**Kick-off: indoor delivery robot with four lockers**

Our dealers ask for a self-driving robot that carries meals, medicine and parcels through hotels and offices. Staff load it, and each recipient may open only their own compartment. Plan for 1,000 robots a year.

**Load.** Four separately locked compartments that open and close on command. Each takes a box of 140 x 200 x 350 mm. Payload is 25 kg a level and 50 kg in all.

**Buildings.** It passes a 550 mm gap, turns round in an 800 mm corridor and stands no higher than 1,250 mm, so that a seated person can use its controls. It drives at 1.2 m/s on dry hard floors and short carpet, climbs 5 degree ramps, holds there without power, and crosses 15 mm sills.

**Duty.** Ten hours on a charge, driving for 40% of the time, from a 24 V supply. Our existing dock has two horizontal bars, 120 mm long, at 118 and 148 mm above the floor.

**People.** A closing compartment may press a finger with 25 N at most. Running into somebody must be sensed before a rigid part touches them. The emergency stop follows ISO 13850.

**Mass and service.** 55 kg empty, so that two people can lift it into a van. A dealer's technician changes the battery in 15 minutes with hand tools.

**Money.** Direct cost is to stay below €5,000 a robot. Tooling may cost €450,000, written off over three years.

**Our shop.** We build sheet-metal service equipment. We have no press tools for metal parts and won't buy any. Final assembly is a small team with hand tools, so parts must locate themselves and dealers should stock few different spares.

---

**1. What the building asks of the robot**

I expect to miss the mass target, so I size for 62 kg empty and 112 kg loaded. A 5 degree ramp then pulls with 112 x 9.81 x sin 5° = 96 N. The other hard cases are a 15 mm sill, a finger in a door and a person in the way.

**2. Two compartments above two**

Four compartments in one column need about 4 x 280 mm above a 490 mm base, or 1.6 m. Four side by side need about 760 mm of width. Both break the limits. Two by two gives a cabinet 432 mm wide and a robot about 1,126 mm high, with a tilted touchscreen on the roof. A door for each compartment gives private access; one shutter for all would not.

**3. Turning on the spot with loaded drive wheels**

Two driven wheels stand at mid-length. The outermost corner then sweeps a circle of 671 mm. With the driven axle 200 mm further back, the circle would be about 1,016 mm.

Drive wheels fixed rigidly between four casters can hang free at a sill. Springs would cure that, but their force would suit either the empty or the full robot. I choose a rocker on each side, which carries the drive wheel and the front caster and pivots 202 mm above the floor. The load is shared by leverage.

- With the centre of mass over the wheel axis, the drive wheels carry 200/275 x 71/146 = 35% of the weight, or 389 N.
- Braking down the ramp takes 96 x 202/146 = 133 N off them. The remaining 256 N needs a friction of 0.38: fine on a dry floor, doubtful on a wet one.
- A front caster on a 15 mm sill turns the rocker by at most atan(15/146) = 5.9 degrees. Rubber pads end the swing at 6. A drive wheel on the sill would need 5.9 + 1.5 = 7.4, as the robot pitches too, so the rocker then rests on its pad and the front caster may lift.

Gearless 24 V hub motors save a reducer, a belt and their assembly time. Two at 6 N m give 12/0.0825 = 145 N, against 96 N. They are rated at 180 rpm; 1.2 m/s needs 139. Each tyre's middle lies between two 6804 bearings. Spring-applied brakes hold 12 N m, against 96 x 0.0825 = 7.9 N m.

The 16 mm cross shaft sees 400 N x 58/4 = 5.8 N m between its supports, and half of 195 N x 45.5 mm more, as each wheel stands outside its rocker. That makes 10.2 N m, or 25 MPa, against over 300 for shaft steel.

**4. From shelf to floor**

A self-supporting moulded body would need heavy ribs and dear tools. I use a metal skeleton with thin covers.

- The cabinet is folded steel: 1.52 mm sides, with 1.9 mm decks and shelf. The shelf's two 16 mm lips alone carry a spread 250 N at 12,100/162 = 75 MPa.
- A portal under the floor deck braces the cabinet sideways.
- Four aluminium posts carry the cabinet down to a 4.76 mm aluminium deck, from which the rockers hang. Four identical posts join that deck to a 4.76 mm aluminium chassis plate with the battery and rear casters. In steel, the plate with its rails and cover posts would weigh 5.7 kg instead of 2.0. The rear casters' 300 N act 80 mm behind the posts, and at the posts, where they have tapered to 22.75 mm, the two rails alone carry these 24 N m at 24,000/821 = 29 MPa, against at least 65 for 5052 softened by welding. Further back, where the rails run out, the plate's full width alone would bear them at about 24,000/1,650 = 15 MPa.

**5. Powered doors and fingers**

A gearmotor on the hinge axis has no room: the pivot lies 8.5 mm behind the door's front, and the gearbox reaches at least 15 mm from its shaft. The drives therefore lie above the upper compartments and below the lower ones. A 45 mm crank and a 150 mm link open each door to 100 degrees.

- Leverage is lowest near 85 degrees, at 0.82. The rated 0.8 N m there gives 0.66 N m at the door, which needs 0.5.
- Leverage is highest at the shut door, at 2.06. With the motor limited to 1.1 N m throughout, the door would close with 2.27 N m, and a finger nearer than 91 mm to the axis could get more than 25 N. The door board therefore lowers the limit with the door's angle, from 0.73 N m near 85 degrees to 0.29 at the shut door, and so holds the door's torque to 0.6 N m. The free edge, 181.5 mm out, then presses with 3.3 N, and only a finger within 24 mm of the axis can get more than 25 N.
- The worm gear locks itself. A clutch that slips at 2.5 N m spares it when a door is forced, and a solenoid bolt locks each door.

The divider of each level slides out for a wide load. Its front strip reaches behind both doors, so neither recipient can remove it alone.

**6. Sensing people, and stopping**

The lidar sits in front of a waist set back 155 mm. On the roof it would miss low obstacles. Here it sees about 220 degrees, but nothing behind. Two depth cameras, one tilted 35 degrees down, two sonar pairs and a floor camera add close range.

With the doors shut, safety edges lead every rigid part by at least 6 mm and switch within 3 mm. Those round the base cover 37 to 84.5 mm above the floor, and with them alone a bent knee would meet the cradle first. A second pair therefore guards the cradle's sides, back and front corners at 380 to 427 mm, and makes the robot 12 mm wider. The edges and the stop button drop two relays in series, which cut wheels, door motors and brake coils. Restart needs a separate reset.

From 1.2 m/s the brakes' 145 N need 112 x 1.2²/(2 x 145) = 0.56 m to stop the full robot, or 1.65 m down the ramp. From 0.3 m/s they need 35 or 103 mm. But such braking takes 145 x 202/146 = 201 N off the drive wheels, and the remaining 188 N need a friction of 0.77; with less, the tyres slide and the robot runs further. The navigation computer must therefore slow to 0.3 m/s once a person is within 2 m, never drive down a ramp faster, and never reverse faster, as no obstacle sensor looks behind.

**7. Ten hours, and few moving cables**

Electronics take 47 W and driving adds 42 W for 40% of the time: 64 W on average. Nine tenths of a 24 V, 30 Ah pack is 648 Wh, or 10.1 hours. The 4.2 kg pack sits low in the middle and comes out from below.

Motor leads pass through the hollow axles with slack for the rockers. The trunk rises through the waist and behind the compartments. No cable crosses a door hinge.

**8. Where the tooling money goes**

Sheet-metal parts are laser-cut and folded, since we buy no press tools. The money goes to the covers, whose bosses and curves would cost hand work if vacuum formed. To stay at 16 moulds, one skirt serves front and rear, and the lower doors are the upper ones turned over. One rocker casting and one door drive serve both sides too.

**Making**

- Laser and press brake: chassis, decks, cabinet frame and brackets. The cabinet is welded, then powder coated.
- Injection moulding: covers and door shells, with 3 mm walls (doors 2.5 mm) and draft. Roof, screen housing, sensor band and light band are PC-ABS, the base's rear cover is a flame-retardant grade of it, and the rest are ABS.
- Gravity die casting in A356: rockers, drafted both ways from a middle parting plane, then milled.
- Turned bar: posts, stays and clutch hubs.
- Cut ABS sheet: dividers, and liners bent hot. Vacuum-formed PP: drip trays.
- Bought: hub motors, casters, battery, motor driver, computers, sensors, screen, gearmotors and latches. We design three circuit boards: power, light and doors.

**Assembly and service**

1. Fit skirts, rear casters, posts, strap and electronics to the chassis plate.
2. Build the base deck with lidar, cross shaft, rockers and wheels. Lower it onto the posts, then add front casters, top cover and waist cover.
3. Add the cradle plate with computer, door board and sensor band.
4. Fit door drives, covers and doors to the welded cabinet, and bolt it down with four M8 screws.
5. Add liners, trays, roof and back plate.
6. Fit back cover, cradle sides with their safety edges, battery, the base's safety edges and base covers from outside.

**Check against the brief**

- Compartments: met in size. For a box of 140 x 200 x 350 mm, the opening clears 160 mm beside the divider's strip and 232 mm above the drip tray, which is 405 mm long. Each has its own bolt and motor, but whether the doors shut on command is open, as told under finger force.
- Payload: to be tested; the shelf is calculated at 75 MPa, against at least 140 for DC01.
- Gap, turning and height: met, at 488, 671 and about 1,126 mm against 550, 800 and 1,250.
- Mass: missed. The parts add up to an estimated 58.4 kg against 55, though within the 62 that I size for. To shed 3.4 kg and the weight of a larger battery and of safety edges at hand height, the cabinet frame, with all that is welded to it, must be aluminium too; its gauges, welds and price have to be worked out.
- Speed: met on hard floors, at 139 of 180 rpm. For short carpet, the drag has to be measured and set against the motors' 145 N.
- Ramp: motor and brake torque suffice; grip is to be tested.
- Sills: likely missed, and to be tested. A square 15 mm edge needs an estimated friction of 0.83 at a crawl, to lift the front casters, and smooth floors often give less. Larger front casters are needed, with a higher seat on the rocker and wider chassis openings, clear of posts and rails, and also a run-up, since the drive wheels themselves need 47.4/67.5 = 0.70.
- Ten hours: to be tested, as the margin is under 2%. An ageing pack soon loses more than that, so a larger one has to be found, with room for it. The supply is 24 V: met.
- Dock: the contact bars match its length and heights. They lie about 9 mm behind the front of the rear safety edge, so whether the dock's bars reach them is to be tested.
- Finger force: missed near the hinge, where it can pass 25 N within 600/25 = 24 mm of the axis. A soft guard must keep fingers out of there; its shape has to be worked out, as the door sweeps through that space. The free edge's 3.3 N leaves out the moving door's inertia. So the moving door has to be measured, and also whether it still shuts: it needs 0.5 N m, and the worm gear's friction varies.
- Sensing contact: missed behind and at the sides, in front to be tested. The safety edges lead in plan, but cover only 37 to 84.5 mm above the floor and, on the cradle, 380 to 427 mm; a hand or hip further up, and a knee in front of the sensor band, depend on cameras and sonars, which all face forward. Further safety edges at hand height must guard the back and sides. A way for their leads has to be worked out, since the side covers lie only 1 mm off the frame at their rear. Even from 0.3 m/s the robot needs more room to stop than an edge gives, so its push has to be measured, and also its stopping distance, on smooth floors and down the ramp.
- ISO 13850: not met yet. The red button latches, but sits on a dark cover and needs a yellow background. The stop circuit's performance level, at least c, has to be worked out, and whether one button at the back is within reach.
- Battery change: to be tested. Four screws hold the tray and four more the rear cover that hides the battery plug, and the robot must be raised: to pass under the skirts, the pack sinks by 166 - 22 = 144 mm, and it hangs only 42 mm above the floor. Each dealer needs a stand, yet to be designed, that lifts the robot by 150 mm and locks, so that nobody works under a propped robot.
- Cost and tooling: not costed. Gearless motors, folded metal and shared moulds serve them, but only quotes for all parts and tools can show whether they keep to €5,000 and €450,000.
- Assembly and spares: hand tools suffice for the screws, and shared skirts, doors, rockers and drives keep spares few. Self-locating parts: missed at the sensor band, which is centred by hand in oversize holes and needs a locating tab.
- Other weak spots: the door foam is no seal. Top cover and waist cover are closed rings, so changing them means lifting off the upper body. Some cabinet screws need a short key.

The model that follows doesn't have the aluminium cabinet frame, the larger front casters, the guard at the hinges, the safety edges at hand height, the larger battery, the stop button's yellow background and the sensor band's tab yet, and all of them hold up its release.

design.py (build123d, millimetres) builds the pieces and their assembly, and ends with product, the parts list, where each made piece names the folder of its shop programs. Its other words: bodies: what moves as one, the first standing still; joins: how the copies of a body hold; joints: a tree, each at 0 in the pose drawn; after: joints that move first; holds_by: the pair that keeps a setting, or hand, or load; stops: copies that meet at the end of a range; loops: pins that close a linkage; rolls: how it runs on the floor; cables: drawn only; order: each copy with the way it comes from, and how far; show: about six seconds of the product at work; comes_out: pulls right out; along: threaded on before the wire is fixed; carries: the load of its use; yearly: how many are made in a year; spec: the ratings, loads, sizes and flows of such a product; turn: leaves its place by turning; drives: what moves each axis; tools: tool points with their payload. Part 1 of 4:

FILE: design.py
"""Four-door indoor delivery robot. x to the right, y to the rear, z up; the origin lies on the floor between the drive wheels."""

import math
from functools import cache

from build123d import *


# ---------------------------------------------------------------- stock and general sizes
WALL, DRAFT, SEAM = 3, 1, 0.5  # moulded covers
RIB_T, BOSS_DRAFT, CORNER_IN, CORNER_OUT = 1.8, 0.5, 1.2, 2
THIN, PANEL_T, SHEET_T, PLATE_T, BAR_T = 1.21, 1.52, 1.9, 4.76, 6.35  # sheet gauges
BEND_R = 2
BOARD_T, BOARD_R, BOARD_HOLE, STANDOFF_L, STANDOFF_D = 1.6, 3, 3.2, 12, 4.2
CLEAR = {3: 3.4, 4: 4.5, 5: 5.5, 6: 6.6, 8: 9}  # clearance holes, ISO 273 medium
BUSH_GRIP, PIN_GRIP = 0.08, 0.03  # interference of polymer bushes and of steel pins
CLINCH = {3: (4.2, 6.3, 1.5), 4: (5.4, 7.9, 2), 6: (8.7, 11, 4)}  # self-clinching nuts: hole, body and height
M3_SINK, M4_SINK = 7, 9.2  # countersinks for ISO 10642
TAP_LEAD = 1.5  # drilled beyond a short blind thread
PILOT = {2.9: 2.3, 3.5: 2.8}  # cored holes for tapping screws

# ---------------------------------------------------------------- base
BASE_X, BASE_R = 230, 55  # half width, corner
BASE_Y = 255  # half length
SKIRT_Z, SKIRT_INSET = 22, 4
BUMPER_Z0, BUMPER_Z1 = 37, 84.5
BUMPER_X, BUMPER_Y, BUMPER_R = 238, 272, 63  # the safety edge leads every rigid piece by 6 or more, and switches within 3
BAND_TOP, BASE_TOP, BROW_R = 200, 255, 24
BAND_SEAM_Y = 0  # light band and rear cover part over the wheels, and each slides off its own end
LIGHT_L, LIGHT_H, LIGHT_Z, LENS_T = 368, 14, 143, 5
EYE_Z, EYE_D = 241.5, 15  # floor camera in the brow
CHASSIS_Z, CHASSIS_INSET = 85, 11
CHASSIS_TOP = CHASSIS_Z + PLATE_T
RAIL_X, RAIL_L, RAIL_H, TAB_Y, TAB_L, TAB_PLAY = 90, 340, 26, 130, 20, 0.2  # stiffeners between battery and wheels
POST_D, POST_L = 19.05, 139
DECK_Z = CHASSIS_TOP + POST_L
DECK_TOP = DECK_Z + PLATE_T
FLANGE_X, FLANGE_Y = 202, 229  # inner edge of the covers' fixing flanges


def both(*spots):
    """These points and their mirror images left of the middle."""
    return [(side * x, *rest) for x, *rest in spots for side in (1, -1)]


def grid(x, y, dx, dy):
    """Four points, dx by dy apart, about (x, y)."""
    return [(x + i * dx / 2, y + j * dy / 2) for j in (-1, 1) for i in (1, -1)]


BASE_POSTS = grid(0, 0, 370, 240)
WAIST_POSTS = both((175, -32), (175, 170))
SKIRT_SCREWS = both((209, -160), (60, -236))  # of the front half
COVER_POST_Y, COVER_POST_W, COVER_SCREWS_Z, FLANGE_END_Y = 110, 20, (112, 178), 135  # where light band and rear cover are screwed on from outside
HOOD_SCREWS = both((140, -75), (120, 195))
TRUNK_Y, TRUNK_W, TRUNK_L = 150, 130, 50  # window for the trunk cables
EDGE_LEAD_X, EDGE_LEAD_Z, EDGE_LEAD_D = 92, 72, 10  # lead of the front safety edge; the hole passes its JST XH plug
GROMMET_D, EDGE_GROMMETS = 16, [(87, -190), (-98, 195)]  # their bore of 12 passes the plugs
CONTACT_L, CONTACT_H, CONTACT_T, CONTACT_PITCH, CONTACT_Z = 120, 9.525, 9.525, 90, (118, 148)  # mate with the dock's two bars
TERMINAL_WINDOW, RING_T, RING_REACH, RING_L = (20, 8.6), 0.8, 6.2, 9  # behind each bar, where a ring terminal is screwed straight onto the brass
SWITCH_AT, SOCKET_AT, DOCK_EYE_AT = (125, 165), (-125, 165), (0, 178)  # x and z; panel holes of 19, 16 (GX16) and 12

# ---------------------------------------------------------------- running gear
WHEEL_D, TYRE_W, DRUM_D, TRACK = 165, 45, 130, 370
AXLE_Z = WHEEL_D / 2
MOTOR_FACE_X, MOTOR_PCD, MOTOR_PILOT = 152, 36, 16  # the hub motor's face: four M6 and a pilot
MOTOR_HOLES = grid(0, 0, MOTOR_PCD / math.sqrt(2), MOTOR_PCD / math.sqrt(2))
WHEEL_WELL_Y, ROCKER_BAY = 99, (100, 60)
# On each side a rocker carries the drive wheel and the front caster. They share the load in a fixed ratio, and all six wheels stay on the floor.
ROCKER_T, ROCKER_WEB, ROCKER_HUB_L, ROCKER_SWING = 25, 16, 40, 6
ROCKER_X, ROCKER_Y = MOTOR_FACE_X - ROCKER_T / 2, -75
CAST_DRAFT, CAST_FILLET, CAST_STOCK, CAST_RIM = 2, 3, 1.5, 5
MOTOR_BOSS_R, HUB_BOSS_R, NOSE_BOSS_R, NOSE_RISE, HORN_L, HORN_H = 26, 16, 17, 13, 68, 15
CROSS_D, CROSS_L, ROCKER_BUSH_D, ROCKER_BUSH_L, ROCKER_FLANGE_D, ROCKER_FLANGE_T, END_PLAY = 16, 356, 18, 12, 24, 1, 0.1
SUPPORT_H, SUPPORT_W, SUPPORT_T, SUPPORT_TOP, SUPPORT_FOOT, SUPPORT_NECK, SUPPORT_PITCH = 27, 48, 16, 44, 8, 25, 38  # shaft support SK16
ROCKER_Z = DECK_Z - SUPPORT_H
SUPPORTS = both(*[(ROCKER_X + way * ((ROCKER_HUB_L + SUPPORT_T) / 2 + ROCKER_FLANGE_T + END_PLAY), ROCKER_Y) for way in (1, -1)])
SUPPORT_SCREWS = [(x, y + way * SUPPORT_PITCH / 2) for x, y in SUPPORTS for way in (-1, 1)]
STOP_D, STOP_T, STOP_REACH = 23, 5, 55  # rubber pads under the deck end the swing
ROCKER_PADS = [(side * ROCKER_X, ROCKER_Y + way * STOP_REACH) for side in (1, -1) for way in (-1, 1)]
NOSE_Y, NOSE_Z, STEM_D, STEM_L = -168, 100, 12, 20  # seat and thread of the front caster
NOSES, NOSE_OPENING = both((ROCKER_X, NOSE_Y)), (104, 175, -226, -128, 20)
FRONT_CASTER_D, FRONT_TRAIL = 75, 22
CASTERS = both((145, 175))
CASTER_D, CASTER_W, CASTER_TRAIL, CASTER_PLATE, CASTER_HOLES = 63, 24, 25, (70, 58, 2.5), (54, 42)
CASTER_SCREWS = [spot for x, y in CASTERS for spot in grid(x, y, *CASTER_HOLES)]

# ---------------------------------------------------------------- electrics in the base
BATTERY, BATTERY_Z = (160, 180, 120), 42
FOAM_T, FOAM_SQUEEZE, BATTERY_PAD, BATTERY_PAD_R = 6, 0.3, (28, 150), 2
STRAP_Z = BATTERY_Z + BATTERY[2] + FOAM_T * (1 - FOAM_SQUEEZE)
TRAY_SCREWS, STRAP_SCREWS = grid(0, 0, 110, 216), [(0, -105), (0, 105)]
DRIVER, DRIVER_Y, DRIVER_HOLES = (150, 90, 31), -160, (138, 60)
POWER_BOARD, POWER_Y = (170, 104), 174
POWER_HOLES = [*grid(0, 0, 160, 94), (-8, -47), (-20, 34)]  # the corners, and a post at each row of plugs
POWER_Z = CHASSIS_Z + STANDOFF_L
LIGHT_BOARD, LIGHT_HOLES, LIGHT_PLUG, LED_COUNT, LED_PITCH = (364, 28), [(-110, -8), (110, -8), (-40, 8), (40, 8)], (0, -7), 24, 15
LIGHT_BRACKET_Y, LIGHT_SCREWS = -226, both((70, -213))
LIGHT_BOARD_Y = LIGHT_BRACKET_Y + SHEET_T - STANDOFF_L
LIDAR_Y, LIDAR_D, LIDAR_Z, LIDAR_HOLES, LIDAR_SCREWS = -170, 76, 250, grid(0, 0, 40, 40), both((55, 0))
EYE_Y, EYE_SCREWS = -226, both((8, 0))
EAR_T = 2  # fixing ears of bought cases

# ---------------------------------------------------------------- waist and cradle
CRADLE_Z = DECK_TOP + POST_L
CRADLE_FLOOR = CRADLE_Z + PLATE_T
WAIST_X, WAIST_FRONT, WAIST_R = 205, -100, 40
WAIST_BACK = 232
CHIN_X, CHIN_Z = 183, 358
CRADLE_X, LEDGE_Z, COLLAR_Z = 232, 440, 490
KNEE_Z0, KNEE_Z1, KNEE_FRONT_X = 380, 427, 170
KNEE_X, KNEE_Y, KNEE_R = 244, 267, 67  # the cradle's own safety edges lead it by 12
KNEE_LEAD_X, KNEE_LEAD_Z = 60, 400
COLLAR = [(LEDGE_Z - 1, 225, -247, 247, 48, 48), (456, 221, -234, 245.7, 38, 47), (COLLAR_Z, 216, -219.5, 244, 24, 46)]  # z, half width, front, back, corner radii
STAY_D, STAYS = 9.525, both((206.5, -140), (194, 227))  # clear of the waist, so that a key reaches their screws from below
STAY_L = COLLAR_Z - WALL - CRADLE_FLOOR
FASCIA_X, FASCIA_BACK, RAMP_Z, SILL_Y, SILL_Z = 165, -217, 436, -236, 482  # the sensor band
RECESS_Z0, RECESS_Z1, RECESS_X0, RECESS_X1, RECESS_DEPTH = 406, 431, 132, 148, 4
SONAR_X, SONAR_Z, SONAR_PITCH, SONAR_D = 78.5, 391, 27, 19
SONAR_GROMMETS = both((SONAR_X + SONAR_PITCH / 2, SONAR_Z + 2))
TAG_X, TAG_Z, TAG = -134, 386, (49, 34, 0.5)
CAMERA_X, CAMERA_Z, CAMERA, CAMERA_HOLES = 50, 418.5, (66, 17, 15), both((24, 0))
CAMERA_NOSE, CAMERA_PLUG_D, CAMERA_WINDOW = 3, 14, (61, 16)
DOWN_CAMERA_Y, DOWN_CAMERA_Z, DOWN_TILT = -244, 423.5, 35  # the right camera looks at the floor, from 250 ahead, for steps and feet; the left one looks level
CAMERA_POST_Y, CAMERA_POST_W, CAMERA_NOTCH_Z = -219, 60, 412  # its bracket
SENSOR_BRACKET_Y, FASCIA_SCREWS, SENSOR_SCREWS = -232.5, [(-148, 393), (0, 393), (148, 393)], both((120, -202))
SENSOR_HOLE = 5  # lets the band be centred between the cradle sides
COMPUTER, COMPUTER_AT, COMPUTER_HOLES = (140, 120, 42), (-80, 20), (128, 80)
DOOR_BOARD, DOOR_BOARD_AT, DOOR_BOARD_HOLES = (130, 110), (80, 20), (120, 100)
DOOR_BOARD_Z = CRADLE_Z + STANDOFF_L

# ---------------------------------------------------------------- cabinet; heights named *_H count from MID_Z, the seam between the rows of doors
CABINET_X, FACE_Y, MID_Z = 203, -216.5, 775
SURROUND_BACK, SURROUND_TOP, SURROUND_R, SURROUND_EDGE = -203, 1066, 47, 6
EAVES_Z, ROOF_Z, ROOF_R, ROOF_CREST_Y = 1015, 1086, 44, -125
PAD_X, PAD_TOP, PAD_EDGE = 216, 955, 10  # raised panel of the side covers
PAD = [(-197, 440), (-197, 505, 25), (-135, 560, 110), (-112, PAD_TOP, 70), (190, PAD_TOP, 50), (190, 440)]  # y, z, corner radius
FRAME_X, FRAME_BACK, FRAME_TOP, FRAME_LIP_X = 199, 199, 1018, 178.5
PANEL_WINDOWS = [(*span, *rise) for span in ((-175, -108), (-66, 52), (94, 168)) for rise in ((580, 735), (805, 970))]  # they lighten the frame
SERVICE_WINDOW = (-18, 130, 390, 480)  # behind each cradle side, to reach computer, door board and their plugs
DECK_WINDOW = (78, 142, -30, 170, 15)  # lightens the top deck
ACCESS_D = 18  # through decks and shelf, for a straight driver on the cabinet's screws
FRAME_FRONT = FACE_Y + WALL
CABINET_BACK = FRAME_BACK + ROOF_R
SHELF_H, DECK_H = 8, 262  # the liners lie between these
PORTAL_Y, PORTAL_BEAM, PORTAL_X, PORTAL_FLANGE = -48, 36, 152, 18  # the frame under the floor deck that braces the cabinet sideways
DECK_OUT_H = DECK_H + SHEET_T
MOUTH_X, MOUTH_H0, MOUTH_H1 = 172, 11, 256
LINER_X, LINER_T, LINER_R, LINER_L, LINER_PLAY = 177.5, 3, 10, 411, 0.8
LINER_Y = (FRAME_FRONT + FRAME_BACK) / 2
LINER_SCREWS = [(158, -150), (158, 150)]  # from the liner's middle
DIVIDER_T, DIVIDER_PLAY = 4, 0.8
GUARD_W, GUARD_T, GUARD_Y, GUARD_TABS, GUARD_TAB_L = 24, DIVIDER_T, FACE_Y + 1, (-90, 0, 90), 30  # across the divider's front; either shut door holds it in
DRIP_TRAY, DRIP_WALL, DRIP_R, DRIP_EDGE, DRIP_DRAFT = (168, 405, 12), 1.3, 14, 7, 5  # holds 0.6 litre, and lifts out for washing
PAD_SCREWS = [(LINER_Y + y, MID_Z + h) for y, h in grid(0, 0, 160, 260)]
HINGE_BAR_X = FRAME_X - PANEL_T - BEND_R  # outer edge of the bar that stiffens each front flange
CLAMPS = [(x, z) for x in (-137.5, -34, 0, 42, 137.5) for z in (620, 860)]  # hold the cables that rise behind the bays
SURROUND_SCREWS = both((186, MID_Z - 135), (186, MID_Z + 135))
PLATE_SCREWS, BACK_SCREWS = both((185, 610), (185, 900)), both((185, 575), (185, 970))
STOP_Z, SPEAKER_X, SPEAKER_Z, SPEAKER_D, SPEAKER_EARS, SPEAKER_SEAT = 965, 100, 950, 50, 62, 6
RELEASE_X = -40  # the button that lifts the brakes while it is held
FISHEYE_Y, FISHEYE_HOLES = 25, both((21, 0))
HMI, HMI_Y, HMI_HOLES, HMI_PLUG_Z = (130, 80, 22), 115, (118, 56), 16  # display computer
ANTENNAS = both((100, 40))

# ---------------------------------------------------------------- screen
SCREEN_TILT, SCREEN_Y, SCREEN_Z = 18, -131, 1100
BEZEL, LIT, LCD, PANE_ROOM = (250, 166, 1.5), (217, 136), (229, 149, 5), 1.2
POD_X, POD_FRONT, POD_PEAK_Y, POD_TAIL_Y, POD_DRAFT = 133, -215, -45, -10, 6  # the screen housing
POD_SCREWS = both((80, -26), (121, -115))
SCREEN = Plane((0, SCREEN_Y, SCREEN_Z)).rotated((SCREEN_TILT, 0, 0))

# ---------------------------------------------------------------- doors, given for the upper right one
DOOR_X, DOOR_H, DOOR_R, DOOR_GAP, DOOR_FRONT = 191, 279, 35, 3, -235
DOOR_DEPTH, DOOR_WALL, DOOR_EDGE, DOOR_PANEL_T, DOOR_BEND_R = 12, 2.5, 3, 2.28, 2.5
DOOR_BACK = DOOR_FRONT + DOOR_DEPTH
DOOR_SCREWS = [(18, 25), (165, 68), (165, 202), (9, 270), (45, 270), (118, 270), (164, 269)]  # beside the bushes, and each side of hook and arm
GASKET_W, GASKET_T = 6, 4.76  # squeezed 0.5
PIVOT, DOOR_SWING = (183, -226.5), 100
HINGES_H, LUG_W, LUG_T, PIN_D, PIN_L, BUSH_D, BUSH_L, HINGE_PLAY = (45, 225), 8, 7.94, 5, 16, 7, 10, 0.4
LUG_L = FRAME_FRONT - PIVOT[1]
ARM_AT, CRANK_AT, CRANK_L, LINK_L = (138, -205), (93, -104), 45, 150  # the four-bar; it can pull 5.5 further than shut and push 8 further than open
ARM_R, ARM_W = 12, 30
SHOULDER_AT, SHOULDER_W, BLOCK_L, BLOCK_TAB_L, BLOCK_PLAY = 62, 24, 16, 8, 1  # when the door is open, a shoulder of the link meets a block on the deck
ARM_H, ARM_HOLE, LINK_T, LINK_W, CRANK_T, HUB_R, SHAFT_D, SHAFT_FLAT = 271, 4.1, 2.66, 13, BAR_T, 11.5, 6, 2.5
LINK_H = ARM_H - 3.8
CLUTCH_D, CLUTCH_EDGE, EARS_L, EARS_W, SLIT_W, CLUTCH_SCREW_X = 14, 0.3, 19, 14, 1.5, -14.5  # the crank is a slit collar that slips on its hub at 2.5 N m
CLUTCH_RIM_D, CLUTCH_RIM_T, CLUTCH_L, CLIP_D, CLIP_OUT, CLIP_T, CLIP_PLAY = 18, 1, 9.7, 10, 20, 1.2, 0.1  # a rim and an E-clip (DIN 6799) keep the crank on the hub
DISC_D, DISC_STACK = 6, 3.3  # disc springs under the clutch screw keep its setting
MOUNT_H, GEARBOX, GEARBOX_HOLES = 281, (46, 32, 21.5), grid(-7.5, 0, 33, 18)
SENSE_R, SENSE_LEAD = 27, 14  # an end switch sees the crank's flank some degrees early; the motor then runs on to gasket or stop
MOUNT_STUDS = [(-55, -24), (-55, 24)]
HOOK_X0, HOOK_X1, LATCH_AT, BOLT_D, BOLT_STROKE = 16, 36, (44, -184), 6, 10
BOLT_H, BOLT_PLAY, LATCH_STUDS = ARM_H + 1, 1.5, grid(15, 0, 20, 28)


def polar(origin, radius, angle):
    return origin[0] + radius * math.cos(math.radians(angle)), origin[1] + radius * math.sin(math.radians(angle))


def bearing(a, b):
    return math.degrees(math.atan2(b[1] - a[1], b[0] - a[0]))


def arm_pin(door_angle):
    return polar(PIVOT, math.dist(PIVOT, ARM_AT), bearing(PIVOT, ARM_AT) + door_angle)


def crank_angle(door_angle):
    """The way the crank points when the door stands open by this angle."""
    arm = arm_pin(door_angle)
    span = math.dist(CRANK_AT, arm)
    return bearing(CRANK_AT, arm) + math.degrees(math.acos((span**2 + CRANK_L**2 - LINK_L**2) / (2 * span * CRANK_L)))


CRANK_SHUT, CRANK_OPEN = crank_angle(0), crank_angle(DOOR_SWING)
CRANK_SWEEP, MOUNT_ANGLE = CRANK_SHUT - CRANK_OPEN, (CRANK_SHUT + CRANK_OPEN) / 2
CRANK_PIN, OPEN_PIN = polar(CRANK_AT, CRANK_L, CRANK_SHUT), polar(CRANK_AT, CRANK_L, CRANK_OPEN)
BLOCK_ANGLE = bearing(OPEN_PIN, arm_pin(DOOR_SWING))
BLOCK_AT = polar(polar(OPEN_PIN, SHOULDER_AT + BLOCK_L / 2, BLOCK_ANGLE), (LINK_W + BAR_T) / 2 + BLOCK_PLAY, BLOCK_ANGLE + 90)
END_SWITCHES = [polar((0, 0), SENSE_R, way * (CRANK_SWEEP / 2 + SENSE_LEAD)) for way in (1, -1)]
DOORS = [(1, 1), (1, -1), (-1, 1), (-1, -1)]  # hand and row: upper right, lower left, upper left, lower right. The lower row is the upper one turned about y

# ---------------------------------------------------------------- plugs on the boards: x and y from the board's middle
POWER_PLUGS = {**{name: (x, -44) for name, x in (("battery", -56), ("brake 2", -34), ("brake 1", -22), ("drives", 10), ("doors", 30), ("computer", 45), ("head", 57), ("light", 68))},
               **{name: (x, 44) for name, x in (("socket", -63), ("dock", -43), ("switch", -25), ("release", -12), ("rear edge", 0), ("front edge", 11), ("stop", 25), ("host", 49), ("knee edges", 68))}}
DOOR_PLUGS = {"supply": (-38, 46), "host": (38, 46), **{f"{kind} {k + 1}": (-42 + 28 * k, y) for k in range(4) for kind, y in (("motor", -46), ("latch", -13), ("ends", 2))}}

UP, DOWN, RIGHT, LEFT, BACK, FRONT = (0, 0, 1), (0, 0, -1), (1, 0, 0), (-1, 0, 0), (0, 1, 0), (0, -1, 0)
ON = (Align.CENTER, Align.CENTER, Align.MIN)
UNDER = (Align.CENTER, Align.CENTER, Align.MAX)


# ================================================================ sketches and features that many pieces use
def lean(height, angle=DRAFT):
    return height * math.tan(math.radians(angle))


def level(z):
    return Plane.XY.offset(z)


def across(y):
    """Sketch plane with x and z as its axes; it faces the front."""
    return Plane.XZ.offset(-y)


def along(x):
    """Sketch plane with y and z as its axes; it faces right."""
    return Plane.YZ.offset(x)


def outline(plane, *corners):
    """A polygon on the plane; a third number rounds that corner."""
    with BuildSketch(plane) as sketch:
        Polygon(*[corner[:2] for corner in corners], align=None)
        for u, v, *radius in corners:
            if radius and radius[0] > 0:
                fillet(sketch.vertices().sort_by_distance((u, v, 0))[0], radius[0])
    return sketch.sketch.face()


def window(plane, u0, u1, v0, v1, r=0, r_far=None):
    """A rectangle between these limits, with round corners; r_far is for those at v1."""
    r_far = r if r_far is None else r_far
    return outline(plane, (u0, v0, r), (u1, v0, r), (u1, v1, r_far), (u0, v1, r_far))


def slot(plane, u, v, length, width):
    with BuildSketch(plane) as sketch:
        with Locations((u, v)):
            SlotOverall(length, width)
    return sketch.sketch.face()


def base_plan(z, inset=0):
    return window(level(z), inset - BASE_X, BASE_X - inset, inset - BASE_Y, BASE_Y - inset, BASE_R - inset)


def drafted(face, way, length, angle=DRAFT, edge=0):
    """The face drawn out along way, narrowing by the angle, its far edge rounded."""
    plane = Plane(face.center(), z_dir=way)
    flat = plane.to_local_coords(face)
    solid = Solid.extrude_taper(flat if flat.normal_at().Z > 0 else -flat, (0, 0, length), angle)
    if solid.center().Z < 0:
        solid = solid.mirror(Plane.XY)
    if edge:
        solid = solid.fillet(edge, solid.faces().sort_by(Axis.Z)[-1].edges())
    return plane.from_local_coords(solid)


def holes(spots, d, way, depth):
    with Locations(*[Plane(spot, z_dir=way) for spot in spots]):
        Cylinder(d / 2, depth, align=ON, mode=Mode.SUBTRACT)


def cones(spots, d0, d1, way, depth, mode=Mode.SUBTRACT):
    with Locations(*[Plane(spot, z_dir=way) for spot in spots]):
        Cone(d0 / 2, d1 / 2, depth, align=ON, mode=mode)


def bosses(tips, d, way, length):
    """Drafted bosses, from their tips along way to the wall."""
    cones(tips, d, d + 2 * lean(length, BOSS_DRAFT), way, length, Mode.ADD)


def pilots(tips, screw, way, depth):
    """Cored, drafted holes for tapping screws of this size."""
    cones(tips, PILOT[screw], PILOT[screw] - 2 * lean(depth, BOSS_DRAFT), way, depth)


def circles(spots, d):
    with Locations(*spots):
        Circle(d / 2, mode=Mode.SUBTRACT)


def at_z(spots, z):
    return [(x, y, z) for x, y in spots]


def at_y(spots, y):
    return [(x, y, z) for x, z in spots]


def shifted(spots, dx, dy):
    return [(x + dx, y + dy) for x, y in spots]


def flange(start, out, up, width, leg, t, r=BEND_R):
    """A square bend and its leg. It starts at a point of the sheet's inner face, in the middle of its width; leg is its height over that face."""
    with BuildPart() as bend:
        with BuildSketch(Plane(start, x_dir=out, z_dir=Vector(out).cross(Vector(up)))):
            with BuildLine():
                CenterArc((0, r), r, -90, 90)
                Polyline((r, r), (r, leg), (r + t, leg), (r + t, r))
                CenterArc((0, r), r + t, -90, 90)
                Line((0, 0), (0, -t))
            make_face()
        extrude(amount=width / 2, both=True)
    return bend.part


def bent_section(plane, path, t, r=BEND_R):
    """The section of a bent strip; the metal lies left of the path."""
    points = [Vector(p) for p in path]
    lefts = [Vector(UP).cross((b - a).normalized()) for a, b in zip(points, points[1:])]
    near, far = [(*path[0], 0)], [(*(points[0] + lefts[0] * t), )]
    for point, before, after in zip(points[1:], lefts, lefts[1:]):
        turns_left = before.cross(after).Z > 0
        corner = point + (before + after) * t / (1 + before.dot(after))
        near.append((point.X, point.Y, r + t if turns_left else r))
        far.append((corner.X, corner.Y, r if turns_left else r + t))
    return outline(plane, *near, path[-1], tuple(points[-1] + lefts[-1] * t), *reversed(far))


def arm_outline(a, radius_a, b, radius_b):
    """Two circles and the tangents that join them."""
    way, flank = bearing(a, b), math.degrees(math.acos((radius_a - radius_b) / math.dist(a, b)))
    with BuildSketch() as sketch:
        with BuildLine():
            root, tip = CenterArc(a, radius_a, way + flank, 360 - 2 * flank), CenterArc(b, radius_b, way - flank, 2 * flank)
            Line(root @ 0, tip @ 1)
            Line(root @ 1, tip @ 0)
        make_face()
    return sketch.sketch.face()


def tapped_rod(d, length, thread, depth):
    """A rod on z = 0 with a chamfered, tapped hole in each end."""
    with BuildPart() as rod:
        Cylinder(d / 2, length, align=ON)
        chamfer(rod.edges().filter_by(GeomType.CIRCLE), 0.5)
        for z, way in ((0, 1), (length, -1)):
            holes([(0, 0, z)], thread, (0, 0, way), depth)
            holes([(0, 0, z)], thread - PITCH[thread], (0, 0, way), depth + 4 * PITCH[thread])
            cones([(0, 0, z)], thread + 0.6, thread, (0, 0, way), 0.3)
    return rod.part


def sleeve(bore, d, length):
    with BuildPart() as tube:
        Cylinder(d / 2, length, align=ON)
        Hole(bore / 2)
    return tube.part


def bare_board(size, spots):
    with BuildPart() as board:
        with BuildSketch():
            RectangleRounded(*size, BOARD_R)
            circles(spots, BOARD_HOLE)
        extrude(amount=BOARD_T)
    return board.part


PITCH = {3: 0.5, 4: 0.7, 5: 0.8, 6: 1, 8: 1.25, 12: 1.75}
POST_THREAD, STAY_THREAD, NOSE_THREAD = (8, 18), (4, 11), (STEM_D, STEM_L + 3)  # size and depth


# ================================================================ base frame
COVER_POST_X = BASE_X - WALL - lean(BAND_TOP - CHASSIS_TOP)  # where the covers' leaning wall meets the chassis


def make_chassis_plate():
    with BuildPart() as plate:
        with BuildSketch(level(CHASSIS_Z)):
            add(base_plan(0, CHASSIS_INSET))
            RectangleRounded(2 * BASE_X - 8, 2 * (COVER_POST_Y + COVER_POST_W), 3)  # ears for the cover posts
            with GridLocations(2 * BASE_X, 2 * COVER_POST_Y, 2, 2):
                Rectangle(2 * (BASE_X - COVER_POST_X + PLATE_T + TAB_PLAY), COVER_POST_W / 2 + TAB_PLAY, mode=Mode.SUBTRACT)
            RectangleRounded(BATTERY[0] + 2, BATTERY[1] + 4, 1, mode=Mode.SUBTRACT)
            # wheel wells, with a bay for the rocker and the motor leads, and the openings of the front casters
            lip, (inner, bay), (x0, x1, y0, y1, corner) = TRACK / 2 - TYRE_W / 2 - 4, ROCKER_BAY, NOSE_OPENING
            for side in (1, -1):
                add(outline(Plane.XY, *[(side * x, y, r) for x, y, r in (
                    (BASE_X, -WHEEL_WELL_Y, 0), (lip, -WHEEL_WELL_Y, 8), (lip, -bay, 4), (inner, -bay, 8),
                    (inner, bay, 8), (lip, bay, 4), (lip, WHEEL_WELL_Y, 8), (BASE_X, WHEEL_WELL_Y, 0))]), mode=Mode.SUBTRACT)
                add(window(Plane.XY, side * x0, side * x1, y0, y1, corner), mode=Mode.SUBTRACT)
            circles(CASTER_SCREWS, CLINCH[6][0])
            circles(BASE_POSTS, CLEAR[8])
            circles([*SKIRT_SCREWS, *[(-x, -y) for x, y in SKIRT_SCREWS]], 4)
            circles([*TRAY_SCREWS, *STRAP_SCREWS, *LIGHT_SCREWS, *grid(0, DRIVER_Y, *DRIVER_HOLES)], 4)
            circles(shifted(POWER_HOLES, 0, POWER_Y), STANDOFF_D)
            circles(EDGE_GROMMETS, GROMMET_D)
            with GridLocations(2 * RAIL_X, 2 * TAB_Y, 2, 2):
                Rectangle(PLATE_T + TAB_PLAY, TAB_L + TAB_PLAY, mode=Mode.SUBTRACT)
        extrude(amount=PLATE_T)
    return plate.part


def make_chassis_rail():  # stands on edge, its tabs in the plate's slots
    tab = 0.4 - PLATE_T
    right = [(TAB_Y - TAB_L / 2, 0), (TAB_Y - TAB_L / 2, tab), (TAB_Y + TAB_L / 2, tab), (TAB_Y + TAB_L / 2, 0), (RAIL_L / 2, 0), (RAIL_L / 2, RAIL_H / 4, 3), (TAB_Y - TAB_L, RAIL_H, 20)]
    with BuildPart() as rail:
        extrude(outline(level(-PLATE_T / 2), *right, *[(-x, *rest) for x, *rest in reversed(right)]), amount=PLATE_T, dir=UP)
    return rail.part


def make_cover_post():  # its shoulder lies on y = 0 and its outer face on z = 0
    w, tab, top = COVER_POST_W / 2, 0.6 - PLATE_T, COVER_SCREWS_Z[1] - CHASSIS_TOP + 8
    with BuildPart() as post:
        with BuildSketch():
            add(outline(Plane.XY, (w / 2, tab), (w / 2, 0), (w, 0), (w, top, 5), (-w, top, 5), (-w, 0), (-w / 2, 0), (-w / 2, tab)))
            circles([(0, z - CHASSIS_TOP) for z in COVER_SCREWS_Z], 3)
        extrude(amount=PLATE_T)
    return post.part


def trunk_window(z, grow=0):
    x, y = TRUNK_W / 2 + grow, TRUNK_L / 2 + grow
    return window(level(z), -x, x, TRUNK_Y - y, TRUNK_Y + y, 12 + grow)


def make_base_deck():
    with BuildPart() as deck:
        with BuildSketch(level(DECK_Z)):
            add(base_plan(0, 15))
            RectangleRounded(180, 150, 20, mode=Mode.SUBTRACT)
            add(trunk_window(0), mode=Mode.SUBTRACT)
            circles([*BASE_POSTS, *WAIST_POSTS], CLEAR[8])
            circles(SUPPORT_SCREWS, 5)
            circles([*HOOD_SCREWS, *shifted(LIDAR_SCREWS, 0, LIDAR_Y)], 4)
            circles(shifted(EYE_SCREWS, 0, EYE_Y), CLEAR[3])
        extrude(amount=PLATE_T)
    return deck.part


def make_post():
    return tapped_rod(POST_D, POST_L, *POST_THREAD)


# The rocker is drawn about its pivot: x is the robot's y, y the robot's z, and the die parts on z = 0. Both sides take the same piece.
ROCKER_AXLE, ROCKER_SEAT = (-ROCKER_Y, AXLE_Z - ROCKER_Z), (NOSE_Y - ROCKER_Y, NOSE_Z - ROCKER_Z)
ROCKER_NOSE = (ROCKER_SEAT[0], ROCKER_SEAT[1] + NOSE_RISE)
ROCKER_BOSSES = [((0, 0), HUB_BOSS_R, ROCKER_HUB_L / 2 + CAST_STOCK), (ROCKER_AXLE, MOTOR_BOSS_R, ROCKER_T / 2 + CAST_STOCK), (ROCKER_NOSE, NOSE_BOSS_R, ROCKER_T / 2)]  # centre, radius, height as cast


def rocker_outline():
    """Two legs, and two horns whose backs lie flat on the pads at the ends of the swing."""
    crown = (SUPPORT_H - STOP_T) / math.cos(math.radians(ROCKER_SWING))
    tip = crown - lean(HORN_L, ROCKER_SWING)
    with BuildSketch() as sketch:
        add(outline(Plane.XY, (-HORN_L, tip, 5), (-HORN_L, tip - HORN_H, 5), (0, -crown), (HORN_L, tip - HORN_H, 5), (HORN_L, tip, 5), (0, crown, 40)))
        for centre, radius, _ in ROCKER_BOSSES[1:]:
            add(arm_outline((0, 0), HUB_BOSS_R + CAST_RIM, centre, radius + CAST_RIM))
        fillet(sketch.vertices().filter_by(lambda corner: -60 < corner.Y < -8 and math.hypot(corner.X, corner.Y) > crown), 10)
    return sketch.sketch.face()


@cache
def rocker_casting():
    web = ROCKER_WEB / 2
    with BuildPart() as casting:
        add(drafted(rocker_outline(), UP, web, CAST_DRAFT, CORNER_OUT))
        for centre, radius, height in ROCKER_BOSSES:
            foot = radius - lean(web, CAST_DRAFT)
            side = outline(Plane.XZ, (0, web - 1), (radius + CAST_FILLET, web - 1), (radius + CAST_FILLET, web), (foot, web, CAST_FILLET), (radius - lean(height, CAST_DRAFT), height, 1), (0, height))
            revolve(Pos(centre) * side, Axis((*centre, 0), UP))
        mirror(about=Plane.XY)
    return casting.part


def make_rocker():
    seat, (thread, depth) = (*ROCKER_SEAT, 0), NOSE_THREAD
    with BuildPart() as rocker:
        add(rocker_casting())
        for way in (1, -1):
            for (centre, radius, height), bore in zip(ROCKER_BOSSES, (ROCKER_BUSH_D, MOTOR_PILOT)):
                face = (*centre, way * (height - CAST_STOCK))
                holes([face], 2 * (radius + 1), (0, 0, way), CAST_STOCK + 1)
                holes([face], bore, (0, 0, -way), height)
                cones([face], bore + 1, bore, (0, 0, -way), 0.5)
        holes(at_z(shifted(MOTOR_HOLES, *ROCKER_AXLE), -ROCKER_T / 2), CLEAR[6], UP, ROCKER_T)
        holes([seat], 3 * NOSE_BOSS_R, FRONT, NOSE_RISE)
        holes([seat], thread, BACK, depth)
        holes([seat], thread - PITCH[thread], BACK, depth + 2 * PITCH[thread])
    return rocker.part


def make_rocker_pad():
    with BuildPart() as pad:
        Cylinder(STOP_D / 2, STOP_T, align=ON)
    return pad.part


def make_battery_tray():  # hangs under the chassis
    y, z = BATTERY[1] / 2 + BEND_R + SHEET_T, BATTERY_Z - SHEET_T
    with BuildPart() as tray:
        under = CHASSIS_Z - SHEET_T
        extrude(bent_section(along(0), [(-117, under), (-y, under), (-y, z), (y, z), (y, under), (117, under)], SHEET_T), amount=70, both=True)
        holes(at_z(TRAY_SCREWS, CHASSIS_Z), CLEAR[4], DOWN, SHEET_T)
    return tray.part


def make_battery_strap():
    y, z = BATTERY[1] / 2 + BEND_R, STRAP_Z
    with BuildPart() as strap:
        extrude(bent_section(along(0), [(-113, CHASSIS_TOP), (-y, CHASSIS_TOP), (-y, z), (y, z), (y, CHASSIS_TOP), (113, CHASSIS_TOP)], SHEET_T), amount=15, both=True)
        holes(at_z(STRAP_SCREWS, CHASSIS_TOP), CLEAR[4], UP, SHEET_T)
    return strap.part


def make_battery_pad():  # drawn at its free thickness
    with BuildPart() as pad:
        with BuildSketch():
            RectangleRounded(*BATTERY_PAD, BATTERY_PAD_R)
        extrude(amount=FOAM_T)
    return pad.part


def make_light_bracket():
    with BuildPart() as bracket:
        extrude(bent_section(along(0), [(LIGHT_BRACKET_Y, LIGHT_Z + 17), (LIGHT_BRACKET_Y, CHASSIS_TOP), (LIGHT_BRACKET_Y + 20, CHASSIS_TOP)], SHEET_T), amount=119, both=True)
        holes(at_z(LIGHT_SCREWS, CHASSIS_TOP), CLEAR[4], UP, SHEET_T)
        holes(at_y(shifted(LIGHT_HOLES, 0, LIGHT_Z), LIGHT_BRACKET_Y), STANDOFF_D, BACK, SHEET_T)
        extrude(window(across(LIGHT_BRACKET_Y), -16, 16, LIGHT_Z - 18, LIGHT_Z + 4, 4), amount=SHEET_T, dir=BACK, mode=Mode.SUBTRACT)  # for the board's plug
    return bracket.part


def make_lidar_bracket():  # stands on z = 0
    x, z = 41, LIDAR_Z - DECK_TOP - SHEET_T
    with BuildPart() as bracket:
        extrude(bent_section(across(0), [(-63, 0), (-x, 0), (-x, z), (x, z), (x, 0), (63, 0)], SHEET_T), amount=30, both=True)
        holes(at_z(LIDAR_SCREWS, 0), CLEAR[4], UP, SHEET_T)
        holes(at_z(LIDAR_HOLES, z), CLEAR[3], UP, SHEET_T)
        holes([(0, 0, z)], GROMMET_D, UP, SHEET_T)
    return bracket.part


def make_power_board():
    return bare_board(POWER_BOARD, POWER_HOLES)


def make_light_board():
    return bare_board(LIGHT_BOARD, LIGHT_HOLES)


def make_door_board():
    return bare_board(DOOR_BOARD, grid(0, 0, *DOOR_BOARD_HOLES))


# ================================================================ base covers. A *_form is a moulding's outer shape, *_ports are the holes that a slide makes
def skirt_body(inset=0, top=CHASSIS_Z):
    return drafted(base_plan(SKIRT_Z, SKIRT_INSET + inset), UP, top - SKIRT_Z - inset, edge=CORNER_IN if inset else CORNER_OUT)


@cache
def skirt_form():
    with BuildPart() as form:
        add(skirt_body())
        split(bisect_by=Plane((0, -SEAM / 2, SKIRT_Z), z_dir=(0, -1, -lean(1, BOSS_DRAFT))))
    return form.part


def skirt_ports():
    return Solid.make_cylinder(EDGE_LEAD_D / 2, 60, Plane((EDGE_LEAD_X, SKIRT_INSET + WALL + 3 - BASE_Y, EDGE_LEAD_Z), z_dir=FRONT))


def flange_opening(z):
    """What the covers' flanges leave open: the middle of the chassis and the wheel wells."""
    with BuildSketch(level(z)) as sketch:
        RectangleRounded(2 * FLANGE_X, 2 * FLANGE_Y, 30)
        RectangleRounded(TRACK + TYRE_W + 12, 2 * WHEEL_WELL_Y, 4)
    return sketch.sketch.face()


def make_skirt():  # front half; the rear one is the same piece
    with BuildPart() as skirt:
        add(skirt_form())
        add(skirt_body(WALL), mode=Mode.SUBTRACT)
        extrude(flange_opening(CHASSIS_Z), amount=WALL, dir=DOWN, mode=Mode.SUBTRACT)
        holes(at_z(SKIRT_SCREWS, CHASSIS_Z), CLEAR[4], DOWN, WALL)
        add(skirt_ports(), mode=Mode.SUBTRACT)
    return skirt.part


def belt_body(inset=0):
    """The base between chassis and top cover, from which the light band and the rear cover are cut."""
    return drafted(base_plan(BAND_TOP, inset), DOWN, BAND_TOP - CHASSIS_TOP - inset, edge=CORNER_IN if inset else CORNER_OUT)


def belt_room():
    """Inside the belt. Its flange stops short of the cover posts and the wheels, so that a cover slides past them."""
    with BuildPart() as room:
        add(drafted(base_plan(BAND_TOP, WALL), DOWN, BAND_TOP - CHASSIS_Z))
        Box(2 * BASE_X, 2 * FLANGE_END_Y, 2 * BAND_TOP, mode=Mode.INTERSECT)
        add(belt_body(WALL))
        extrude(flange_opening(CHASSIS_Z), amount=PLATE_T + WALL)
    return room.part


def cover_post_places(end):
    """The two posts at the front (-1) or rear (1) end; they lean with the wall."""
    return [Location(Plane((side * COVER_POST_X, end * COVER_POST_Y, CHASSIS_TOP), x_dir=(0, -side, 0), z_dir=(-side, 0, lean(1)))) for side in (1, -1)]


def cover_holes(end):
    """Points on a cover's outer face, each with its way in."""
    return [((post * Pos(0, z - CHASSIS_TOP, -WALL)).position, Plane(post).z_dir) for post in cover_post_places(end) for z in COVER_SCREWS_Z]


def drill_cover(end):
    for spot, way in cover_holes(end):
        holes([spot], CLEAR[3], way, WALL + 1)
        cones([spot - way], M3_SINK + 2, CLEAR[3], way, (M3_SINK + 2 - CLEAR[3]) / 2)


def belt_seam(y, way):
    return Plane((0, y, BAND_TOP), z_dir=Vector(0, 1, lean(1)) * way)


@cache
def light_band_form():
    with BuildPart() as form:
        add(belt_body())
        split(bisect_by=Plane((0, BAND_SEAM_Y + 15, BAND_TOP), z_dir=(0, -1, lean(1, 3))))
    return form.part


def light_band_ports():
    return Solid.extrude(slot(across(8 - BASE_Y), 0, LIGHT_Z, LIGHT_L + 1, LIGHT_H + 0.3), Vector(FRONT) * 60)


def make_light_band(drilled=True):
    with BuildPart() as band:
        add(belt_body())
        add(belt_room(), mode=Mode.SUBTRACT)
        split(bisect_by=belt_seam(BAND_SEAM_Y - SEAM, -1))
        add(light_band_ports(), mode=Mode.SUBTRACT)
        if drilled:
            drill_cover(-1)
    return band.part


def make_light_lens():
    with BuildPart() as lens:
        extrude(slot(Plane.XY, 0, 0, LIGHT_L, LIGHT_H), amount=LENS_T)
    return lens.part


@cache
def rear_cover_form():
    with BuildPart() as form:
        add(belt_body())
        split(bisect_by=belt_seam(BAND_SEAM_Y, 1))
    return form.part


def rear_cover_ports():
    with BuildPart() as ports:
        with BuildSketch(across(BASE_Y - 8)):
            with Locations(*[(x, z) for z in CONTACT_Z for x, in both((CONTACT_PITCH / 2,))]):
                Circle(CLEAR[4] / 2)
            with Locations(*[(0, z) for z in CONTACT_Z]):
                RectangleRounded(*TERMINAL_WINDOW, 2)
            with Locations(DOCK_EYE_AT):
                Circle(12.3 / 2)
            with Locations(SWITCH_AT):
                Circle(19.3 / 2)
            with Locations(SOCKET_AT):
                Circle(16.3 / 2)
            with Locations(*both((SWITCH_AT[0], 124))), GridLocations(0, 10, 1, 3):
                SlotOverall(64, 4)  # vents
        extrude(amount=60, dir=BACK)
    return ports.part


def make_base_rear_cover(drilled=True):  # fuses, power board and battery plug lie behind it
    with BuildPart() as cover:
        add(rear_cover_form())
        add(belt_room(), mode=Mode.SUBTRACT)
        add(rear_cover_ports(), mode=Mode.SUBTRACT)
        if drilled:
            drill_cover(1)
    return cover.part


CONTACT_THREAD, CONTACT_HOLES = (4, 6.2), [(way * CONTACT_PITCH / 2, 0, 0) for way in (1, 0, -1)]  # two screws hold the bar, the middle one its terminal


def make_charging_contact():  # its back lies on z = 0
    with BuildPart() as contact:
        Box(CONTACT_L, CONTACT_H, CONTACT_T, align=ON)
        holes(CONTACT_HOLES, CONTACT_THREAD[0], UP, CONTACT_THREAD[1])
        holes(CONTACT_HOLES, 4 - PITCH[4], UP, CONTACT_THREAD[1] + TAP_LEAD)
    return contact.part


HOOD_Z = BAND_TOP + SEAM


def hood_body(inset=0):
    return drafted(base_plan(HOOD_Z, inset), UP, BASE_TOP - HOOD_Z - inset, edge=BROW_R - inset)


def top_cover_ports():
    return Solid.make_cylinder(EYE_D / 2, 60, Plane((0, 17 - BASE_Y, EYE_Z), z_dir=FRONT))


def make_base_top_cover():
    ceiling = BASE_TOP - WALL
    feet = at_z([*HOOD_SCREWS, *both((150, -195))], DECK_TOP)
    with BuildPart() as cover:
        add(hood_body())
        add(hood_body(WALL), mode=Mode.SUBTRACT)
        for x, in both((95,)):  # ribs
            add(drafted(window(level(ceiling), x - RIB_T / 2, x + RIB_T / 2, -220, 220), DOWN, 9, BOSS_DRAFT))
        bosses(feet, 8.5, UP, ceiling - DECK_TOP)  # they stand on the deck
        cones(feet[:4], CLEAR[4] + 0.6, CLEAR[4], UP, BASE_TOP - DECK_TOP)
        cones(feet[4:], CLEAR[4] + 0.6, CLEAR[4], UP, ceiling - DECK_TOP)
        holes(at_z(WAIST_POSTS, BASE_TOP), POST_D + 2, DOWN, WALL)
        holes([(0, LIDAR_Y, BASE_TOP)], LIDAR_D + 2, DOWN, WALL)
        extrude(trunk_window(ceiling), amount=WALL, mode=Mode.SUBTRACT)
        add(top_cover_ports(), mode=Mode.SUBTRACT)
    return cover.part


def waist_body(inset=0):
    with BuildPart() as body:
        add(drafted(window(level(CRADLE_Z), inset - WAIST_X, WAIST_X - inset, WAIST_FRONT + inset, WAIST_BACK - inset, WAIST_R - inset), DOWN, CRADLE_Z - BASE_TOP - inset, edge=CORNER_IN if inset else CORNER_OUT))
        add(drafted(window(level(CRADLE_Z), inset - CHIN_X, CHIN_X - inset, FASCIA_BACK + SEAM + inset, 0, 14 - inset), DOWN, CRADLE_Z - CHIN_Z - inset, edge=6 - inset))
    return body.part


def make_waist_cover():
    with BuildPart() as cover:
        add(waist_body())
        add(waist_body(WALL), mode=Mode.SUBTRACT)
        holes(at_z(WAIST_POSTS, BASE_TOP), POST_D + 1, UP, WALL)
        holes(at_z(HOOD_SCREWS, BASE_TOP), CLEAR[4], UP, WALL)
        holes(at_z(SENSOR_SCREWS, CHIN_Z), 10, UP, WALL)  # to reach the sensor band's screws
        extrude(trunk_window(BASE_TOP), amount=WALL, mode=Mode.SUBTRACT)
    return cover.part


# ================================================================ cradle and sensor band
def make_cradle_plate():
    with BuildPart() as plate:
        with BuildSketch(level(CRADLE_Z)):
            RectangleRounded(2 * (CRADLE_X - WALL - SEAM), 2 * (BASE_Y - WALL - SEAM), BASE_R - WALL - SEAM)
            add(window(Plane.XY, -FASCIA_X - 1, FASCIA_X + 1, -BASE_Y - 5, FASCIA_BACK + SEAM, 1), mode=Mode.SUBTRACT)
            add(trunk_window(0), mode=Mode.SUBTRACT)
            circles(WAIST_POSTS, CLEAR[8])
            circles(STAYS, CLEAR[4])
            circles(SENSOR_SCREWS, SENSOR_HOLE)
            circles(grid(*COMPUTER_AT, *COMPUTER_HOLES), 4)
            circles(grid(*DOOR_BOARD_AT, *DOOR_BOARD_HOLES), STANDOFF_D)
        extrude(amount=PLATE_T)
        cones(at_z(STAYS, CRADLE_Z), M4_SINK, CLEAR[4], UP, (M4_SINK - CLEAR[4]) / 2)
    return plate.part


def make_cradle_stay():
    return tapped_rod(STAY_D, STAY_L, *STAY_THREAD)


def cradle_body(inset=0):
    """The rim, and on it the collar that coves in to the cabinet."""
    with BuildPart() as body:
        add(drafted(window(level(CRADLE_Z), inset - CRADLE_X, CRADLE_X - inset, inset - BASE_Y, BASE_Y - inset, BASE_R - inset), UP, LEDGE_Z - CRADLE_Z - inset, edge=5 - inset))
        loft([window(level(z - inset), inset - x, x - inset, y0 + inset * 0.8, y1 - inset, r0 - inset, r1 - inset) for z, x, y0, y1, r0, r1 in COLLAR])
    return body.part


@cache
def cradle_side_form():
    with BuildPart() as form:
        add(cradle_body())
        split(bisect_by=Plane((SEAM / 2, 0, CRADLE_Z), z_dir=(1, 0, -lean(1, BOSS_DRAFT))))
        gap = FASCIA_X + SEAM / 2 + lean(COLLAR_Z - CRADLE_Z, BOSS_DRAFT)
        add(drafted(window(level(COLLAR_Z + 1), -gap, gap, -BASE_Y - 20, 0), DOWN, COLLAR_Z - CRADLE_Z + 2, BOSS_DRAFT), mode=Mode.SUBTRACT)
        cones(at_z(STAYS[::2], COLLAR_Z), M4_SINK, CLEAR[4], DOWN, (M4_SINK - CLEAR[4]) / 2)  # countersinks for the stays' screws
    return form.part


def make_cradle_side_right():
    with BuildPart() as side:
        add(cradle_side_form())
        add(cradle_body(WALL), mode=Mode.SUBTRACT)
        opening = outline(level(COLLAR_Z), (0, FRAME_FRONT + 2), (FRAME_X + 1, FRAME_FRONT + 2, 1), (FRAME_X + 1, FRAME_BACK - 2, 1), (150, FRAME_BACK - 2, 5), (150, 234, 10), (0, 234))
        extrude(opening, amount=WALL + 0.5, dir=DOWN, mode=Mode.SUBTRACT)  # for the cabinet and the trunk cables
        holes(at_z(STAYS[::2], COLLAR_Z), CLEAR[4], DOWN, WALL)
        holes([(KNEE_LEAD_X, BASE_Y, KNEE_LEAD_Z)], EDGE_LEAD_D, FRONT, 10)  # drilled, for the safety edge's lead
    return side.part


def make_cradle_side_left():
    return mirror(make_cradle_side_right(), Plane.YZ)


def recess_block(grow=0):
    corners = [(side * (x + grow), z + way * grow * 0.6, 4 + grow) for side, x, z, way in ((-1, RECESS_X0, RECESS_Z0, -1), (1, RECESS_X0, RECESS_Z0, -1), (1, RECESS_X1, RECESS_Z1, 1), (-1, RECESS_X1, RECESS_Z1, 1))]
    return drafted(outline(across(grow - BASE_Y), *corners), BACK, RECESS_DEPTH, 30)

def sensor_band_body(inset=0):
    """An upright face, a ramp, and the sill under the doors."""
    x = FASCIA_X - SEAM / 2 - inset
    with BuildPart() as body:
        add(drafted(window(across(FASCIA_BACK), -x, x, CHIN_Z + inset, COLLAR_Z + 5, 5 - inset), FRONT, BASE_Y + FASCIA_BACK + 1))
        profile = outline(along(0), (0, CHIN_Z - 5), (inset - BASE_Y, CHIN_Z - 5), (inset - BASE_Y, RAMP_Z - inset * 0.2, 9 - inset),
                          (SILL_Y + inset * 0.7, SILL_Z - inset * 0.8, 6 - inset), (FASCIA_BACK + 1, COLLAR_Z - inset * 1.1), (0, COLLAR_Z))
        extrude(profile, amount=BASE_X, both=True, mode=Mode.INTERSECT)
        add(recess_block(inset), mode=Mode.SUBTRACT)
    return body.part


def make_sensor_band():
    tips = at_y(FASCIA_SCREWS, SENSOR_BRACKET_Y)
    reach = SENSOR_BRACKET_Y + BASE_Y - WALL
    with BuildPart() as band:
        add(sensor_band_body())
        add(sensor_band_body(WALL), mode=Mode.SUBTRACT)
        bosses(tips, 7, FRONT, reach)
        pilots(tips, 3.5, FRONT, reach)
        for x, z in both((SONAR_X, SONAR_Z)):
            extrude(slot(across(-BASE_Y), x, z, SONAR_PITCH + SONAR_D + 3, SONAR_D + 3), amount=WALL, dir=BACK, mode=Mode.SUBTRACT)
        for x, z in both((CAMERA_X, CAMERA_Z)):
            extrude(slot(across(RECESS_DEPTH - BASE_Y), x, z, *CAMERA_WINDOW), amount=WALL, dir=BACK, mode=Mode.SUBTRACT)
    return band.part


def make_tag_plate():
    with BuildPart() as tag:
        extrude(window(Plane.XY, -TAG[0] / 2, TAG[0] / 2, -TAG[1] / 2, TAG[1] / 2, 2), amount=TAG[2])
    return tag.part


def make_sensor_bracket():
    y = SENSOR_BRACKET_Y
    with BuildPart() as bracket:
        extrude(bent_section(along(0), [(y, 432), (y, CRADLE_FLOOR), (-192, CRADLE_FLOOR)], SHEET_T), amount=157, both=True)
        holes(at_z(SENSOR_SCREWS, CRADLE_FLOOR), CLINCH[4][0], UP, SHEET_T)
        holes(at_y(FASCIA_SCREWS, y), 3.9, BACK, SHEET_T)
        holes(at_y(shifted(CAMERA_HOLES, -CAMERA_X, CAMERA_Z), y), CLEAR[3], BACK, SHEET_T)
        holes([(-CAMERA_X, y, CAMERA_Z)], CAMERA_PLUG_D, BACK, SHEET_T)
        half = CAMERA[0] / 2 + 3
        extrude(window(across(y), CAMERA_X - half, CAMERA_X + half, CAMERA_NOTCH_Z, CAMERA_NOTCH_Z + 30, 3), amount=SHEET_T, dir=BACK, mode=Mode.SUBTRACT)  # for the tilted camera
        holes(at_y(SONAR_GROMMETS, y), GROMMET_D, BACK, SHEET_T)
    return bracket.part


DOWN_CAMERA = Plane((CAMERA_X, DOWN_CAMERA_Y, DOWN_CAMERA_Z), x_dir=RIGHT, z_dir=(0, -1, -lean(1, DOWN_TILT))).offset(-CAMERA[2] - CAMERA_NOSE)  # its back


def make_camera_bracket():  # spot welded on the sensor bracket's foot
    back, top, foot = DOWN_CAMERA.origin, DOWN_CAMERA.from_local_coords((0, 11, 0)), CRADLE_FLOOR + SHEET_T
    knee = back.Z - (CAMERA_POST_Y - back.Y) / lean(1, DOWN_TILT)
    with BuildPart() as bracket:
        extrude(bent_section(along(CAMERA_X), [(top.Y, top.Z), (CAMERA_POST_Y, knee), (CAMERA_POST_Y, foot), (CAMERA_POST_Y + 22, foot)], SHEET_T), amount=CAMERA_POST_W / 2, both=True)
        holes([DOWN_CAMERA.from_local_coords(spot) for spot in at_z(CAMERA_HOLES, 0)], CLEAR[3], -DOWN_CAMERA.z_dir, SHEET_T)
        holes([back], CAMERA_PLUG_D, -DOWN_CAMERA.z_dir, SHEET_T)
    return bracket.part


# ================================================================ cabinet frame, spot welded
def make_side_panel_right():
    inner, low = FRAME_X - PANEL_T, COLLAR_Z + 8
    y0, y1, z0 = FRAME_FRONT + PANEL_T + BEND_R, FRAME_BACK - PANEL_T - BEND_R, CRADLE_FLOOR + PANEL_T + BEND_R
    with BuildPart() as panel:
        with BuildSketch(along(inner)):
            add(outline(Plane.XY, (y0 + 20, z0, 4), (y1, z0, 4), (y1, FRAME_TOP), (y0, FRAME_TOP), (y0, low), (y0 + 20, low, 4)))
            circles(PAD_SCREWS, 3.9)
            for limits in (*PANEL_WINDOWS, SERVICE_WINDOW):
                add(window(Plane.XY, *limits, 20), mode=Mode.SUBTRACT)
        extrude(amount=PANEL_T)
        for y, out in ((y0, FRONT), (y1, BACK)):
            add(flange((inner, y, (low + FRAME_TOP) / 2), out, LEFT, FRAME_TOP - low, inner - FRAME_LIP_X, PANEL_T))
        add(flange((inner, 5, z0), DOWN, LEFT, 370, 37, PANEL_T))
        holes(at_z(WAIST_POSTS[::2], CRADLE_FLOOR), CLEAR[8], UP, PANEL_T)
        holes([(PIVOT[0], FRAME_FRONT, MID_Z + row * h) for row in (1, -1) for h in HINGES_H], CLEAR[4], BACK, PANEL_T)
        for z in [MID_Z + row * h for row in (1, -1) for h in HINGES_H]:  # notches for a straight driver on the hinge screws
            extrude(window(across(FRAME_BACK), FRAME_LIP_X - 10, PIVOT[0] + 7, z - 7, z + 7, 5), amount=PANEL_T, dir=FRONT, mode=Mode.SUBTRACT)
        holes(at_y(SURROUND_SCREWS[::2], FRAME_FRONT), 3.9, BACK, PANEL_T)
        holes(at_y([*PLATE_SCREWS[::2], *BACK_SCREWS[::2]], FRAME_BACK), CLINCH[3][0], FRONT, PANEL_T)
    return panel.part


def make_side_panel_left():
    return mirror(make_side_panel_right(), Plane.YZ)
